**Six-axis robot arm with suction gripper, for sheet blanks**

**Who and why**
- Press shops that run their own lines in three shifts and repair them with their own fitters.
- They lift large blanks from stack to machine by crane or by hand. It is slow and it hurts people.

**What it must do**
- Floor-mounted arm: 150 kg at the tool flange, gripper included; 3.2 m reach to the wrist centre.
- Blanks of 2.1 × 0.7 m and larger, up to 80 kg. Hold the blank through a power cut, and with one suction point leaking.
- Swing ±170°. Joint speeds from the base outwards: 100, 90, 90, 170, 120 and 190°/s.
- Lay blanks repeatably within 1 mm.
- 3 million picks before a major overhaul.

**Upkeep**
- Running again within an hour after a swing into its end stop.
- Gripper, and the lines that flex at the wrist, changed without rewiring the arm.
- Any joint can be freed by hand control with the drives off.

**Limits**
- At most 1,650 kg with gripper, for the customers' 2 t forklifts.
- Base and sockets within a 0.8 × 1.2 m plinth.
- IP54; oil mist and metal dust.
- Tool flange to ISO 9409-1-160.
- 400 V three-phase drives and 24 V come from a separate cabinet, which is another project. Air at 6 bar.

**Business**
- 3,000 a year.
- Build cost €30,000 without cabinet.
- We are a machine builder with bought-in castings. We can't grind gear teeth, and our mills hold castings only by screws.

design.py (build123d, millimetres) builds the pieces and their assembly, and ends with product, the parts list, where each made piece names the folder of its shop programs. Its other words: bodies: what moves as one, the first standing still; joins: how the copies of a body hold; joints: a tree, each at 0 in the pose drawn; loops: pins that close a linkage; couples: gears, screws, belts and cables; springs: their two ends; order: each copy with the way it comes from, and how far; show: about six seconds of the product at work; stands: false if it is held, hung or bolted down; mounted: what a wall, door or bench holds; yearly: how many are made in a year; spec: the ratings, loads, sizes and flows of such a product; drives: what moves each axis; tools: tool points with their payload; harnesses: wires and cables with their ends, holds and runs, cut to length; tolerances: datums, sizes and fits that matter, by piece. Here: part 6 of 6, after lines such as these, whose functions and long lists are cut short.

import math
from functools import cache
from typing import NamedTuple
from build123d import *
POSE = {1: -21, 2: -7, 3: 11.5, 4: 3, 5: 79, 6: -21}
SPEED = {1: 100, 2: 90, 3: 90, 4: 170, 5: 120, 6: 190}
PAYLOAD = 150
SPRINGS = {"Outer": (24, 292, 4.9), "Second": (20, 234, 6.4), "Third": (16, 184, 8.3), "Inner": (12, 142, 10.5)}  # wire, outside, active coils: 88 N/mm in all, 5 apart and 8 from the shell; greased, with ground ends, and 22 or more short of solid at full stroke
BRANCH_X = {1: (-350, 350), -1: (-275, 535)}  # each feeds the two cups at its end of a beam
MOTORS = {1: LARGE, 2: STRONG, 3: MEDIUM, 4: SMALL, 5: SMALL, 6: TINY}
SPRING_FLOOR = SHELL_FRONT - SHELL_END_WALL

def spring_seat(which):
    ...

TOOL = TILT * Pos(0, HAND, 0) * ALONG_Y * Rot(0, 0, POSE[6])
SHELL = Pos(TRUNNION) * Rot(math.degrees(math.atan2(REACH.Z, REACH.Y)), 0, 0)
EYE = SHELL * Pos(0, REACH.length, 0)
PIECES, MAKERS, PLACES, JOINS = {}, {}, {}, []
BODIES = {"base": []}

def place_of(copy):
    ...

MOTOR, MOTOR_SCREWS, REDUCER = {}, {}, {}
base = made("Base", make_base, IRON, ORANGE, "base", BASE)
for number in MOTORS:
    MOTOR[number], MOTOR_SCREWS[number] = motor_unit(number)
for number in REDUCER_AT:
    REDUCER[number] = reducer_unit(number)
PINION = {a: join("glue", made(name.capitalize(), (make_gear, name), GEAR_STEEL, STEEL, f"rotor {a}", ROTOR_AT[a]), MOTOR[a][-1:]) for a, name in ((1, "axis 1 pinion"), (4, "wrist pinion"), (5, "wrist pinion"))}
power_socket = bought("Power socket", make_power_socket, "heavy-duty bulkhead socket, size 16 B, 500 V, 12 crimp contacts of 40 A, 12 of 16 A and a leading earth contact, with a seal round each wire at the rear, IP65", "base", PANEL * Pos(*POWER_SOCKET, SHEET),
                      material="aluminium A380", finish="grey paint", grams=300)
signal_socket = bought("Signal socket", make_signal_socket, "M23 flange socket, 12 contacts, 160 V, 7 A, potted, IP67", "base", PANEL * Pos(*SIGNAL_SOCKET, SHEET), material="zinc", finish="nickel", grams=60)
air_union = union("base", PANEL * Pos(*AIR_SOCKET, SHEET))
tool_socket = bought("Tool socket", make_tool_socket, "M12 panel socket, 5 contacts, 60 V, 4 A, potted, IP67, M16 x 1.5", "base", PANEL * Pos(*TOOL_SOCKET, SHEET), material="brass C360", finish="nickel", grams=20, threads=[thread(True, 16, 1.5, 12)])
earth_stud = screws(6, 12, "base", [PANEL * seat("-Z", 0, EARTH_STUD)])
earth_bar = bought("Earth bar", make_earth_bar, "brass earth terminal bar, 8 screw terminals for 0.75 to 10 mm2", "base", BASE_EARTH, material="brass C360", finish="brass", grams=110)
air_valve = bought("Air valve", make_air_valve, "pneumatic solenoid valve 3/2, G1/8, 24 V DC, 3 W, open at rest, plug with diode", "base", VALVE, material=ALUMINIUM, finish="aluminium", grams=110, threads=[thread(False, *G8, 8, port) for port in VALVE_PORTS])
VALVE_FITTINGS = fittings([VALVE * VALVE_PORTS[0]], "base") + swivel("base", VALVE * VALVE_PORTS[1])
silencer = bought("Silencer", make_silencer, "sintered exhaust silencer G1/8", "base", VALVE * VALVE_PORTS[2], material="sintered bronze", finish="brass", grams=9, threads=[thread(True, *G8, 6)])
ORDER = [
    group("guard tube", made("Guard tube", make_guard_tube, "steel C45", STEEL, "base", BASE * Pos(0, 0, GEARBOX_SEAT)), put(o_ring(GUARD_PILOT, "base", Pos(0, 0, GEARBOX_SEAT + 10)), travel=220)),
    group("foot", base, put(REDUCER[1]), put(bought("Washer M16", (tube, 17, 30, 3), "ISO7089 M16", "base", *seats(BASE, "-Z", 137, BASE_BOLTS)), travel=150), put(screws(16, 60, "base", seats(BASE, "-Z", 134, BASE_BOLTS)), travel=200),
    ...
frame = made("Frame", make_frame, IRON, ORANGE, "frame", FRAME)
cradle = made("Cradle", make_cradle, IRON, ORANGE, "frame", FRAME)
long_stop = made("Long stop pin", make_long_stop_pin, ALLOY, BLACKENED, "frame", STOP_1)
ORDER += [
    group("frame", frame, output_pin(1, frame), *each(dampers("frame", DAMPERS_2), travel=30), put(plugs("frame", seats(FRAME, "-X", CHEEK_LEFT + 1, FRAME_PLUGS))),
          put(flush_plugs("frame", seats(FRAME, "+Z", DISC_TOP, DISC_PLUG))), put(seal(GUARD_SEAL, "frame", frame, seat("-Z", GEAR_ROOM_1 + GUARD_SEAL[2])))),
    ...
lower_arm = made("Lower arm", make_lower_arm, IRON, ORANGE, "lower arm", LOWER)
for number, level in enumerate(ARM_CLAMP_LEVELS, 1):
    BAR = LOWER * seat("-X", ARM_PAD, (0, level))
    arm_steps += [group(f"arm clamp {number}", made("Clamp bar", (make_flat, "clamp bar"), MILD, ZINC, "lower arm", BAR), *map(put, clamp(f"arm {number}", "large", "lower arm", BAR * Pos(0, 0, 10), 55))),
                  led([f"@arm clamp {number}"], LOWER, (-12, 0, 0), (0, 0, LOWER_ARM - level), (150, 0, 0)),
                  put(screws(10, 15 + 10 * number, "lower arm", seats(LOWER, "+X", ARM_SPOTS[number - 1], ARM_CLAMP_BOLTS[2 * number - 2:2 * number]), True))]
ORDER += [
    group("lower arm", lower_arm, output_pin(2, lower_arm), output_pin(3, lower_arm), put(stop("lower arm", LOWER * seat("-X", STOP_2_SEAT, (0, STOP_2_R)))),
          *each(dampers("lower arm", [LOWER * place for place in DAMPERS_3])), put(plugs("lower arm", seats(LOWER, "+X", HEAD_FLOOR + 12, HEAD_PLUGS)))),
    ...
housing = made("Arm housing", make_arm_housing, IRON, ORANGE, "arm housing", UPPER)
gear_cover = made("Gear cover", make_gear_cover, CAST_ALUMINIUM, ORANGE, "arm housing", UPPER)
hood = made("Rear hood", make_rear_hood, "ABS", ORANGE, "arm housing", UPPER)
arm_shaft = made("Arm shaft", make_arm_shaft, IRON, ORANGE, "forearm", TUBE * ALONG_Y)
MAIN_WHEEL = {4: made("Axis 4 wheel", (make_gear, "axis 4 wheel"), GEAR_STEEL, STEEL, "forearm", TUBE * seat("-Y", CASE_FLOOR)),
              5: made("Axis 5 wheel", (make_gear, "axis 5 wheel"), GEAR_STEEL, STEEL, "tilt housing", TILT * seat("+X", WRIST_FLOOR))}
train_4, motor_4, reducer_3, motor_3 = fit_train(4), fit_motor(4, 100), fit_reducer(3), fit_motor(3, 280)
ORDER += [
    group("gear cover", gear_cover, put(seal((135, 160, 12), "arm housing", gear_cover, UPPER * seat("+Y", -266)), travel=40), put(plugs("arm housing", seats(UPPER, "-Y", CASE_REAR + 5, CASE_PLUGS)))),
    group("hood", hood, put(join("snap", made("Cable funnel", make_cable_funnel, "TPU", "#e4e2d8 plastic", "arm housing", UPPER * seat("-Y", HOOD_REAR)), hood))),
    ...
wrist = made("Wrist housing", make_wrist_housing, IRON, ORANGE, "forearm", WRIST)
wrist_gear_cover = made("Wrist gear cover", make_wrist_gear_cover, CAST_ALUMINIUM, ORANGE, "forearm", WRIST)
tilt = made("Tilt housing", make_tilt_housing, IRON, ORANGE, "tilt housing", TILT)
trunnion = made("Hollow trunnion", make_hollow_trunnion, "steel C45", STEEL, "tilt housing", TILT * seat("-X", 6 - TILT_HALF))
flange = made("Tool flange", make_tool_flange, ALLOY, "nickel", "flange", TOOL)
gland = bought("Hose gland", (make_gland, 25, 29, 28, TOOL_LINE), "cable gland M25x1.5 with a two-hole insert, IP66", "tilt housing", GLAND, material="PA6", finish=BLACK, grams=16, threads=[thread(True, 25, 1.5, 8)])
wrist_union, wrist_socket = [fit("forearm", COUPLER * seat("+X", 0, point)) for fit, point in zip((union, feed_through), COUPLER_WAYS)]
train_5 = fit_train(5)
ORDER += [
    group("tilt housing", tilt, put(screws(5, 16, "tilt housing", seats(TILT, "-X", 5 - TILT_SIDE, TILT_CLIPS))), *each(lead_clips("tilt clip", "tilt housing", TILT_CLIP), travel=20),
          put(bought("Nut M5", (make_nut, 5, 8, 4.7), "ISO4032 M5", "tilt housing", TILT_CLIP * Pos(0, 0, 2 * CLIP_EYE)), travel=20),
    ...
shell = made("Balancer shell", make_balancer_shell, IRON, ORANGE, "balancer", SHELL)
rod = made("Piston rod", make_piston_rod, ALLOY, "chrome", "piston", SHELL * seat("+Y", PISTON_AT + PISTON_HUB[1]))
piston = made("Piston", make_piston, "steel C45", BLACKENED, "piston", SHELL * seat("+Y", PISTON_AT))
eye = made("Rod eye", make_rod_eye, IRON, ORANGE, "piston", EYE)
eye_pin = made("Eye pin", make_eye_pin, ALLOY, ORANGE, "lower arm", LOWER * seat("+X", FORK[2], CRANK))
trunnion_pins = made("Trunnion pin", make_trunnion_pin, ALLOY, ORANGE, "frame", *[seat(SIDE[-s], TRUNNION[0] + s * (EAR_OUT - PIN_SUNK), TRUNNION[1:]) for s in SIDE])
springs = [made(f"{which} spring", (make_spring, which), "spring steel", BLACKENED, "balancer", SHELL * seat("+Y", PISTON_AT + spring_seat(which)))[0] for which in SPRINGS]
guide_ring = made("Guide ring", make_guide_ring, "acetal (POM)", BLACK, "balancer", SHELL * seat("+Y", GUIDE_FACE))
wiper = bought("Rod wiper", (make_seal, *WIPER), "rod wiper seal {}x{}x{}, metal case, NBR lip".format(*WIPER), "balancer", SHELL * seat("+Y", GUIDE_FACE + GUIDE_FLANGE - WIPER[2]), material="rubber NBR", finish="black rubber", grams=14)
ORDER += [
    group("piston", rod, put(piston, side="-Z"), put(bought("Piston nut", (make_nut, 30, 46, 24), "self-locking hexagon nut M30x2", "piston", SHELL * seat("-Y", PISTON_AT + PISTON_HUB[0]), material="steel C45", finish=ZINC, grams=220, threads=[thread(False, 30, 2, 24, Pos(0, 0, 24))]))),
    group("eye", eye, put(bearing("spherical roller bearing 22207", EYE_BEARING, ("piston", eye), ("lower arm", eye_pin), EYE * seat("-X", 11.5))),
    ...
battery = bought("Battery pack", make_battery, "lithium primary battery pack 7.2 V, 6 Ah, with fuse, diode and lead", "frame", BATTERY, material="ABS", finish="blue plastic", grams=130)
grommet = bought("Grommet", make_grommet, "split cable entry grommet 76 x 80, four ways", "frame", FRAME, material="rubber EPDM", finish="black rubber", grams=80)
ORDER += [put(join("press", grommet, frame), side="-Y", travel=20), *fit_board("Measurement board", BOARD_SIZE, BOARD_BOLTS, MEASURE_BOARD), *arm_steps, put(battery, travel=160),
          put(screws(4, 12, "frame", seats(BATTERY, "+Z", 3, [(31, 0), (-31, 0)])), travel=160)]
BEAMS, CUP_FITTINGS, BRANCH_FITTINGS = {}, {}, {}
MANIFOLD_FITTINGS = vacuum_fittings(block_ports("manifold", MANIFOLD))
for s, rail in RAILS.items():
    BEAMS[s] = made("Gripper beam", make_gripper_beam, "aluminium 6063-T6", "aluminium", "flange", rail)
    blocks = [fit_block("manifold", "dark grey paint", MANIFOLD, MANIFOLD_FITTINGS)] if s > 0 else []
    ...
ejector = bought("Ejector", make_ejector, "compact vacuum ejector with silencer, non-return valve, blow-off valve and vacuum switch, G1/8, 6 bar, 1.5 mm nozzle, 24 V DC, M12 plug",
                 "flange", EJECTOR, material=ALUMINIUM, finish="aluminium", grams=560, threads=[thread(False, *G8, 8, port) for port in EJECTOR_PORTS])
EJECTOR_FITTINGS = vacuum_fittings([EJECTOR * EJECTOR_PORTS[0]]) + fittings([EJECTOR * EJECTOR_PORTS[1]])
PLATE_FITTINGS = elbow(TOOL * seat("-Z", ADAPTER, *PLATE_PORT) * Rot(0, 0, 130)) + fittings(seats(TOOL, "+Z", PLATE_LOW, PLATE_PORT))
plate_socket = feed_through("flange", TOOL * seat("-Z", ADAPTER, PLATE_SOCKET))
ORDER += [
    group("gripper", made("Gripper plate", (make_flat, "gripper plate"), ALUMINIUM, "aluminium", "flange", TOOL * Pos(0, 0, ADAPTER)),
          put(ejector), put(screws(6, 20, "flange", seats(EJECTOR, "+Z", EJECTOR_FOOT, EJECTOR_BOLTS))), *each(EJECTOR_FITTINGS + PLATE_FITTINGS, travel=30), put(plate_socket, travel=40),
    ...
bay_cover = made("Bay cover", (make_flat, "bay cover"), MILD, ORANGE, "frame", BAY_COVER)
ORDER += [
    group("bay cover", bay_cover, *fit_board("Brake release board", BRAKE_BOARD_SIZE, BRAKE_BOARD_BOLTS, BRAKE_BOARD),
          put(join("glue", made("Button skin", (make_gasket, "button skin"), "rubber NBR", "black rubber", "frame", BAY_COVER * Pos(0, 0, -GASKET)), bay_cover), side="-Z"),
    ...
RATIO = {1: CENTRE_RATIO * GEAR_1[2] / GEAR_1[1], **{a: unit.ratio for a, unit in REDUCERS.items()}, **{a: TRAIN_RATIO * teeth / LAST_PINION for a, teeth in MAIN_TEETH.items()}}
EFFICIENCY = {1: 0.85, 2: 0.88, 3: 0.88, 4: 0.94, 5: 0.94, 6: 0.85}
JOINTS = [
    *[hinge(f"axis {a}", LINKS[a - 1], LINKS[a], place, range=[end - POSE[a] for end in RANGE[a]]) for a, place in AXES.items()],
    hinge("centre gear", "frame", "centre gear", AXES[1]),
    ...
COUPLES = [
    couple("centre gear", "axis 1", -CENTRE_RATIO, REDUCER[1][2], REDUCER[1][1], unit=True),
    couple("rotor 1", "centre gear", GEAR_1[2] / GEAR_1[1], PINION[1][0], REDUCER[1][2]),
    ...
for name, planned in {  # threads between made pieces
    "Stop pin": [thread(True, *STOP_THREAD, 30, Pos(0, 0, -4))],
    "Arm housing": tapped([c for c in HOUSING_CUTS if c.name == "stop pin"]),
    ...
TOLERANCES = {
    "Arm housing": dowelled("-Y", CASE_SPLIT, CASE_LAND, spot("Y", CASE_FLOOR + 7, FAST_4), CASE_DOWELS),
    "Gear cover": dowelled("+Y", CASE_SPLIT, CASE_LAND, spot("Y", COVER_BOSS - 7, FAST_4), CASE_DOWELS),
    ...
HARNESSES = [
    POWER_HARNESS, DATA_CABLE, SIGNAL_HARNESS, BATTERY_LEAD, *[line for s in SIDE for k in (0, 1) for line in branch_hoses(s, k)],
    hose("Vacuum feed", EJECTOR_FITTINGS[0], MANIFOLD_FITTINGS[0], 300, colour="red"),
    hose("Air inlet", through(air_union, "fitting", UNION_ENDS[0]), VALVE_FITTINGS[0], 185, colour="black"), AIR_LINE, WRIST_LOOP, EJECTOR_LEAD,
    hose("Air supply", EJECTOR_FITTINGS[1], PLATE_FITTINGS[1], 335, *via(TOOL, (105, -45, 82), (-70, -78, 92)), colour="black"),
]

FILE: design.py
def copies(name):
    maker, *sizes = MAKERS[name]
    piece = maker(*sizes)
    return [place * piece for place in PLACES[name]]


def move(seconds, *angles):
    return {"move": {f"axis {a}": angle - POSE[a] for a, angle in enumerate(angles, 1)}, "seconds": seconds}


if __name__ == "__main__":
    assembly = Compound(children=[
        *copies("Base"),  # Base
        *copies("Motor 190 housing"),  # Motor 190 housing
        *copies("Motor 190 end cover"),  # Motor 190 end cover
        *copies("Motor 190 stator"),  # Motor 190 stator
        *copies("Motor 190 brake"),  # Motor 190 brake
        *copies("Motor 190 resolver"),  # Motor 190 resolver
        *copies("Motor 190 bearing"),  # Motor 190 bearing
        *copies("Motor 190 rotor"),  # Motor 190 rotor
        *copies("Painted screw M12x35"),  # Painted screw M12x35
        *copies("Motor 2 housing"),  # Motor 2 housing
        *copies("Motor 2 end cover"),  # Motor 2 end cover
        *copies("Motor 2 stator"),  # Motor 2 stator
        *copies("Motor 2 brake"),  # Motor 2 brake
        *copies("Motor 2 resolver"),  # Motor 2 resolver
        *copies("Motor 2 bearing"),  # Motor 2 bearing
        *copies("Motor 2 keyed rotor"),  # Motor 2 keyed rotor
        *copies("Motor 142 housing"),  # Motor 142 housing
        *copies("Motor 142 end cover"),  # Motor 142 end cover
        *copies("Motor 142 stator"),  # Motor 142 stator
        *copies("Motor 142 brake"),  # Motor 142 brake
        *copies("Motor 142 resolver"),  # Motor 142 resolver
        *copies("Motor 142 bearing"),  # Motor 142 bearing
        *copies("Motor 142 keyed rotor"),  # Motor 142 keyed rotor
        *copies("Painted screw M10x30"),  # Painted screw M10x30
        *copies("Motor 120 housing"),  # Motor 120 housing
        *copies("Motor 120 end cover"),  # Motor 120 end cover
        *copies("Motor 120 stator"),  # Motor 120 stator
        *copies("Motor 120 brake"),  # Motor 120 brake
        *copies("Motor 120 resolver"),  # Motor 120 resolver
        *copies("Motor 120 bearing"),  # Motor 120 bearing
        *copies("Motor 120 rotor"),  # Motor 120 rotor
        *copies("Painted screw M8x25"),  # Painted screw M8x25
        *copies("Screw M8x25"),  # Screw M8x25
        *copies("Motor 100 housing"),  # Motor 100 housing
        *copies("Motor 100 end cover"),  # Motor 100 end cover
        *copies("Motor 100 stator"),  # Motor 100 stator
        *copies("Motor 100 brake"),  # Motor 100 brake
        *copies("Motor 100 resolver"),  # Motor 100 resolver
        *copies("Motor 100 bearing"),  # Motor 100 bearing
        *copies("Motor 100 keyed rotor"),  # Motor 100 keyed rotor
        *copies("Screw M6x16"),  # Screw M6x16
        *copies("Reducer 1 case"),  # Reducer 1 case
        *copies("Reducer 1 carrier"),  # Reducer 1 carrier
        *copies("Reducer 1 input gear"),  # Reducer 1 input gear
        *copies("Reducer 1 crank"),  # Reducer 1 crank
        *copies("Reducer 1 cycloid disc"),  # Reducer 1 cycloid disc
        *copies("Reducer 2 case"),  # Reducer 2 case
        *copies("Reducer 2 carrier"),  # Reducer 2 carrier
        *copies("Reducer 2 input gear"),  # Reducer 2 input gear
        *copies("Reducer 2 crank"),  # Reducer 2 crank
        *copies("Reducer 2 cycloid disc"),  # Reducer 2 cycloid disc
        *copies("Reducer 3 case"),  # Reducer 3 case
        *copies("Reducer 3 carrier"),  # Reducer 3 carrier
        *copies("Reducer 3 input gear"),  # Reducer 3 input gear
        *copies("Reducer 3 crank"),  # Reducer 3 crank
        *copies("Reducer 3 cycloid disc"),  # Reducer 3 cycloid disc
        *copies("Reducer 6 case"),  # Reducer 6 case
        *copies("Reducer 6 carrier"),  # Reducer 6 carrier
        *copies("Reducer 6 input gear"),  # Reducer 6 input gear
        *copies("Reducer 6 crank"),  # Reducer 6 crank
        *copies("Reducer 6 cycloid disc"),  # Reducer 6 cycloid disc
        *copies("Axis 1 pinion"),  # Axis 1 pinion
        *copies("Wrist pinion"),  # Wrist pinion
        *copies("Power socket"),  # Power socket
        *copies("Signal socket"),  # Signal socket
        *copies("Air union"),  # Air union
        *copies("Tool socket"),  # Tool socket
        *copies("Screw M6x12"),  # Screw M6x12
        *copies("Earth bar"),  # Earth bar
        *copies("Air valve"),  # Air valve
        *copies("Air fitting"),  # Air fitting
        *copies("Rotary fitting"),  # Rotary fitting
        *copies("Silencer"),  # Silencer
        *copies("Guard tube"),  # Guard tube
        *copies("O ring 99x3"),  # O ring 99x3
        *copies("Washer M16"),  # Washer M16
        *copies("Screw M16x60"),  # Screw M16x60
        *copies("Screw M6x20"),  # Screw M6x20
        *copies("Oil plug"),  # Oil plug
        *copies("O ring 314x3"),  # O ring 314x3
        *copies("Screw M3x25"),  # Screw M3x25
        *copies("Screw M6x25"),  # Screw M6x25
        *copies("Datum cover"),  # Datum cover
        *copies("Thread cap"),  # Thread cap
        *copies("Twin clamp riser"),  # Twin clamp riser
        *copies("Screw M8x60"),  # Screw M8x60
        *copies("Connector plate"),  # Connector plate
        *copies("Screw M4x8"),  # Screw M4x8
        *copies("Nut M6"),  # Nut M6
        *copies("Frame"),  # Frame
        *copies("Cradle"),  # Cradle
        *copies("Long stop pin"),  # Long stop pin
        *copies("Diamond pin 10x24"),  # Diamond pin 10x24
        *copies("Damper 40"),  # Damper 40
        *copies("Taper plug"),  # Taper plug
        *copies("Shaft seal 100x120x8"),  # Shaft seal 100x120x8
        *copies("Washer M12"),  # Washer M12
        *copies("Screw M12x80"),  # Screw M12x80
        *copies("Clamp angle"),  # Clamp angle
        *copies("Hose clip"),  # Hose clip
        *copies("Screw M8x55"),  # Screw M8x55
        *copies("Screw M8x20"),  # Screw M8x20
        *copies("Twin clamp cheek"),  # Twin clamp cheek
        *copies("O ring 125x3"),  # O ring 125x3
        *copies("Dowel 6x36"),  # Dowel 6x36
        *copies("Taper plug M10"),  # Taper plug M10
        *copies("O ring 365x3"),  # O ring 365x3
        *copies("Painted screw M12x40"),  # Painted screw M12x40
        *copies("Stop sleeve"),  # Stop sleeve
        *copies("Screw M10x55"),  # Screw M10x55
        *copies("Dowel 16x40"),  # Dowel 16x40
        *copies("Diamond pin 16x40"),  # Diamond pin 16x40
        *copies("Painted screw M16x70"),  # Painted screw M16x70
        *copies("Lower arm"),  # Lower arm
        *copies("Clamp bar"),  # Clamp bar
        *copies("Twin clamp large"),  # Twin clamp large
        *copies("Painted screw M10x25"),  # Painted screw M10x25
        *copies("Painted screw M10x35"),  # Painted screw M10x35
        *copies("Stop pin"),  # Stop pin
        *copies("Painted screw M16x65"),  # Painted screw M16x65
        *copies("Shoulder bracket"),  # Shoulder bracket
        *copies("Arm housing"),  # Arm housing
        *copies("Gear cover"),  # Gear cover
        *copies("Rear hood"),  # Rear hood
        *copies("Arm shaft"),  # Arm shaft
        *copies("Axis 4 wheel"),  # Axis 4 wheel
        *copies("Axis 5 wheel"),  # Axis 5 wheel
        *copies("Fast shaft"),  # Fast shaft
        *copies("Fast wheel"),  # Fast wheel
        *copies("Key 6x6x28"),  # Key 6x6x28
        *copies("Slow shaft"),  # Slow shaft
        *copies("Slow wheel"),  # Slow wheel
        *copies("Key 10x8x20"),  # Key 10x8x20
        *copies("Bearing 6204 outer ring"),  # Bearing 6204 outer ring
        *copies("Bearing 6204 inner ring"),  # Bearing 6204 inner ring
        *copies("Eccentric bush"),  # Eccentric bush
        *copies("Bearing NJ205 outer ring"),  # Bearing NJ205 outer ring
        *copies("Bearing NJ205 inner ring"),  # Bearing NJ205 inner ring
        *copies("Setting spindle"),  # Setting spindle
        *copies("Sealing nut"),  # Sealing nut
        *copies("O ring 75x3"),  # O ring 75x3
        *copies("Dowel 6x26"),  # Dowel 6x26
        *copies("O ring 251x3"),  # O ring 251x3
        *copies("Painted screw M12x65"),  # Painted screw M12x65
        *copies("Shaft seal 135x160x12"),  # Shaft seal 135x160x12
        *copies("Cable funnel"),  # Cable funnel
        *copies("Bearing 32932 outer ring"),  # Bearing 32932 outer ring
        *copies("Bearing 32932 inner ring"),  # Bearing 32932 inner ring
        *copies("Shaft seal 180x220x15"),  # Shaft seal 180x220x15
        *copies("Shaft liner"),  # Shaft liner
        *copies("Shaft seal 150x190x15"),  # Shaft seal 150x190x15
        *copies("Bearing 32930 outer ring"),  # Bearing 32930 outer ring
        *copies("Bearing 32930 inner ring"),  # Bearing 32930 inner ring
        *copies("Shim 150"),  # Shim 150
        *copies("Key 20x8x32"),  # Key 20x8x32
        *copies("Ring nut"),  # Ring nut
        *copies("Dowel 8x24"),  # Dowel 8x24
        *copies("Diamond pin 8x24"),  # Diamond pin 8x24
        *copies("Painted screw M8x30"),  # Painted screw M8x30
        *copies("Hood screw"),  # Hood screw
        *copies("Grease nipple"),  # Grease nipple
        *copies("Twin clamp small"),  # Twin clamp small
        *copies("Screw M8x40"),  # Screw M8x40
        *copies("O ring 170x3"),  # O ring 170x3
        *copies("Wrist housing"),  # Wrist housing
        *copies("Wrist gear cover"),  # Wrist gear cover
        *copies("Tilt housing"),  # Tilt housing
        *copies("Hollow trunnion"),  # Hollow trunnion
        *copies("Tool flange"),  # Tool flange
        *copies("Hose gland"),  # Hose gland
        *copies("Feed through"),  # Feed through
        *copies("Screw M5x16"),  # Screw M5x16
        *copies("Power clip"),  # Power clip
        *copies("Signal clip"),  # Signal clip
        *copies("Nut M5"),  # Nut M5
        *copies("O ring 131x3"),  # O ring 131x3
        *copies("Painted screw M8x60"),  # Painted screw M8x60
        *copies("O ring 65x3"),  # O ring 65x3
        *copies("Screw M10x35"),  # Screw M10x35
        *copies("Stop pad"),  # Stop pad
        *copies("Bearing RB10016 outer ring"),  # Bearing RB10016 outer ring
        *copies("Bearing RB10016 inner ring"),  # Bearing RB10016 inner ring
        *copies("Bearing retainer"),  # Bearing retainer
        *copies("Screw M5x12"),  # Screw M5x12
        *copies("Screw M12x70"),  # Screw M12x70
        *copies("Sealing cap"),  # Sealing cap
        *copies("Shim 100"),  # Shim 100
        *copies("Screw M8x50"),  # Screw M8x50
        *copies("Painted screw M6x25"),  # Painted screw M6x25
        *copies("Screw M8x16"),  # Screw M8x16
        *copies("Coupler angle"),  # Coupler angle
        *copies("Arm extender"),  # Arm extender
        *copies("Screw M12x45"),  # Screw M12x45
        *copies("Twin clamp wrist"),  # Twin clamp wrist
        *copies("Painted screw M12x45"),  # Painted screw M12x45
        *copies("Balancer shell"),  # Balancer shell
        *copies("Piston rod"),  # Piston rod
        *copies("Piston"),  # Piston
        *copies("Rod eye"),  # Rod eye
        *copies("Eye pin"),  # Eye pin
        *copies("Trunnion pin"),  # Trunnion pin
        *copies("Outer spring"),  # Outer spring
        *copies("Second spring"),  # Second spring
        *copies("Third spring"),  # Third spring
        *copies("Inner spring"),  # Inner spring
        *copies("Guide ring"),  # Guide ring
        *copies("Rod wiper"),  # Rod wiper
        *copies("Piston nut"),  # Piston nut
        *copies("Bearing 22207 outer ring"),  # Bearing 22207 outer ring
        *copies("Bearing 22207 inner ring"),  # Bearing 22207 inner ring
        *copies("Shaft seal 45x65x8"),  # Shaft seal 45x65x8
        *copies("Eye spacer"),  # Eye spacer
        *copies("Shaft seal 45x72x8"),  # Shaft seal 45x72x8
        *copies("Shim 35"),  # Shim 35
        *copies("Breather"),  # Breather
        *copies("Rear plate"),  # Rear plate
        *copies("Shear screw"),  # Shear screw
        *copies("Bearing 6308 outer ring"),  # Bearing 6308 outer ring
        *copies("Bearing 6308 inner ring"),  # Bearing 6308 inner ring
        *copies("Painted screw M6x20"),  # Painted screw M6x20
        *copies("Set screw M10x35"),  # Set screw M10x35
        *copies("Ear cap"),  # Ear cap
        *copies("Balancer cap"),  # Balancer cap
        *copies("Battery pack"),  # Battery pack
        *copies("Grommet"),  # Grommet
        *copies("Standoff"),  # Standoff
        *copies("Measurement board"),  # Measurement board
        *copies("Screw M4x6"),  # Screw M4x6
        *copies("Screw M4x12"),  # Screw M4x12
        *copies("Vacuum fitting"),  # Vacuum fitting
        *copies("Gripper beam"),  # Gripper beam
        *copies("Slot nut M6"),  # Slot nut M6
        *copies("Manifold"),  # Manifold
        *copies("Screw M6x40"),  # Screw M6x40
        *copies("Elbow fitting"),  # Elbow fitting
        *copies("Branch block"),  # Branch block
        *copies("Screw M6x35"),  # Screw M6x35
        *copies("Slot nut M8"),  # Slot nut M8
        *copies("Cup holder"),  # Cup holder
        *copies("Screw M6x30"),  # Screw M6x30
        *copies("Flow restrictor"),  # Flow restrictor
        *copies("Lock nut M12"),  # Lock nut M12
        *copies("Suction cup"),  # Suction cup
        *copies("Cup stem"),  # Cup stem
        *copies("Beam cap"),  # Beam cap
        *copies("Ejector"),  # Ejector
        *copies("Gripper plate"),  # Gripper plate
        *copies("Dowel 12x36"),  # Dowel 12x36
        *copies("Gripper adapter"),  # Gripper adapter
        *copies("Bay cover"),  # Bay cover
        *copies("Brake release board"),  # Brake release board
        *copies("Button skin"),  # Button skin
        *copies("Warning plate"),  # Warning plate
        *copies("Bay gasket"),  # Bay gasket
        *copies("Spacer ring"),  # Spacer ring
        *copies("Base cover"),  # Base cover
        *copies("Hatch gasket"),  # Hatch gasket
        *copies("Hatch cover"),  # Hatch cover
        *copies("Painted screw M5x12"),  # Painted screw M5x12
        *copies("Wrist cable gasket"),  # Wrist cable gasket
        *copies("Wrist cable cover"),  # Wrist cable cover
        *copies("Tilt gasket"),  # Tilt gasket
        *copies("Tilt cover"),  # Tilt cover
    ])

product = {
    "name": "Six-axis industrial robot, 3.2 m, 150 kg, with sheet gripper",
    "yearly": 3000,
    "pieces": PIECES,
    "bodies": BODIES,
    "joins": JOINS,
    "joints": JOINTS,  # the ranges are those of the bare robot; past 95 degrees of axis 5 the controller must keep this wide gripper off the forearm
    "loops": [{"between": ["piston", "lower arm"], "at": EYE.position, "axis": [1, 0, 0]}],
    "couples": COUPLES,
    "springs": [{"copy": copy, "from": ["balancer", (SHELL * Pos(0, SPRING_FLOOR - spring_seat(which), 0)).position], "to": ["piston", place_of(copy).position]} for which, copy in zip(SPRINGS, springs)],
    # Motor times ratio and efficiency. On axis 2 the balancer adds 3,200 N m at 30 degrees and 6,900 at 60, and leaves the motor 6,500 at most to hold with 150 kg of gripper and blank; no rating here counts it
    "drives": [{"joint": f"axis {a}", "by": [MOTOR[a][0], MOTOR[a][-1]], "rated": round(m.rated * RATIO[a] * EFFICIENCY[a], -1), "peak": round(m.peak * RATIO[a] * EFFICIENCY[a], -1), "speed": SPEED[a], "brake": True} for a, m in MOTORS.items()],
    "tools": [{"on": flange[0], "at": TOOL.position, "payload_kg": PAYLOAD}],
    "harnesses": HARNESSES,
    "tolerances": TOLERANCES,
    "order": ORDER,
    "mounted": base,
    "stands": False,
    "show": [move(1.4, -75, 35, 15, 0, 40, 20), move(0.6, -75, 48, 18, 0, 24, 20), move(0.8, -75, 20, 5, 0, 65, 20), move(1.9, 100, 15, 0, 30, 55, -110), move(0.7, 100, 32, 8, 30, 35, -110), move(1.4, *POSE.values())],
    "spec": {
        "grams": 1_345_000 + 31_000,
        "volts": 400,
        "ip": 54,
        "mates": [[flange[0], "PCD 160"]],
        "flows": [{"of": "air", "in": (place_of(outlet) * Pos(0, 0, 10)).position, "out": (place_of(inlet) * Pos(0, 0, 10)).position, "bore": 5} for inlet, outlet in (MANIFOLD_FITTINGS[:2], BRANCH_FITTINGS[1, BRANCH_X[1][1]][:0:-1])],
        "loads": [{"on": flange[0], "newtons": round(9.81 * PAYLOAD), "way": [0, 0, -1], "at": TOOL.position}],
    },
}
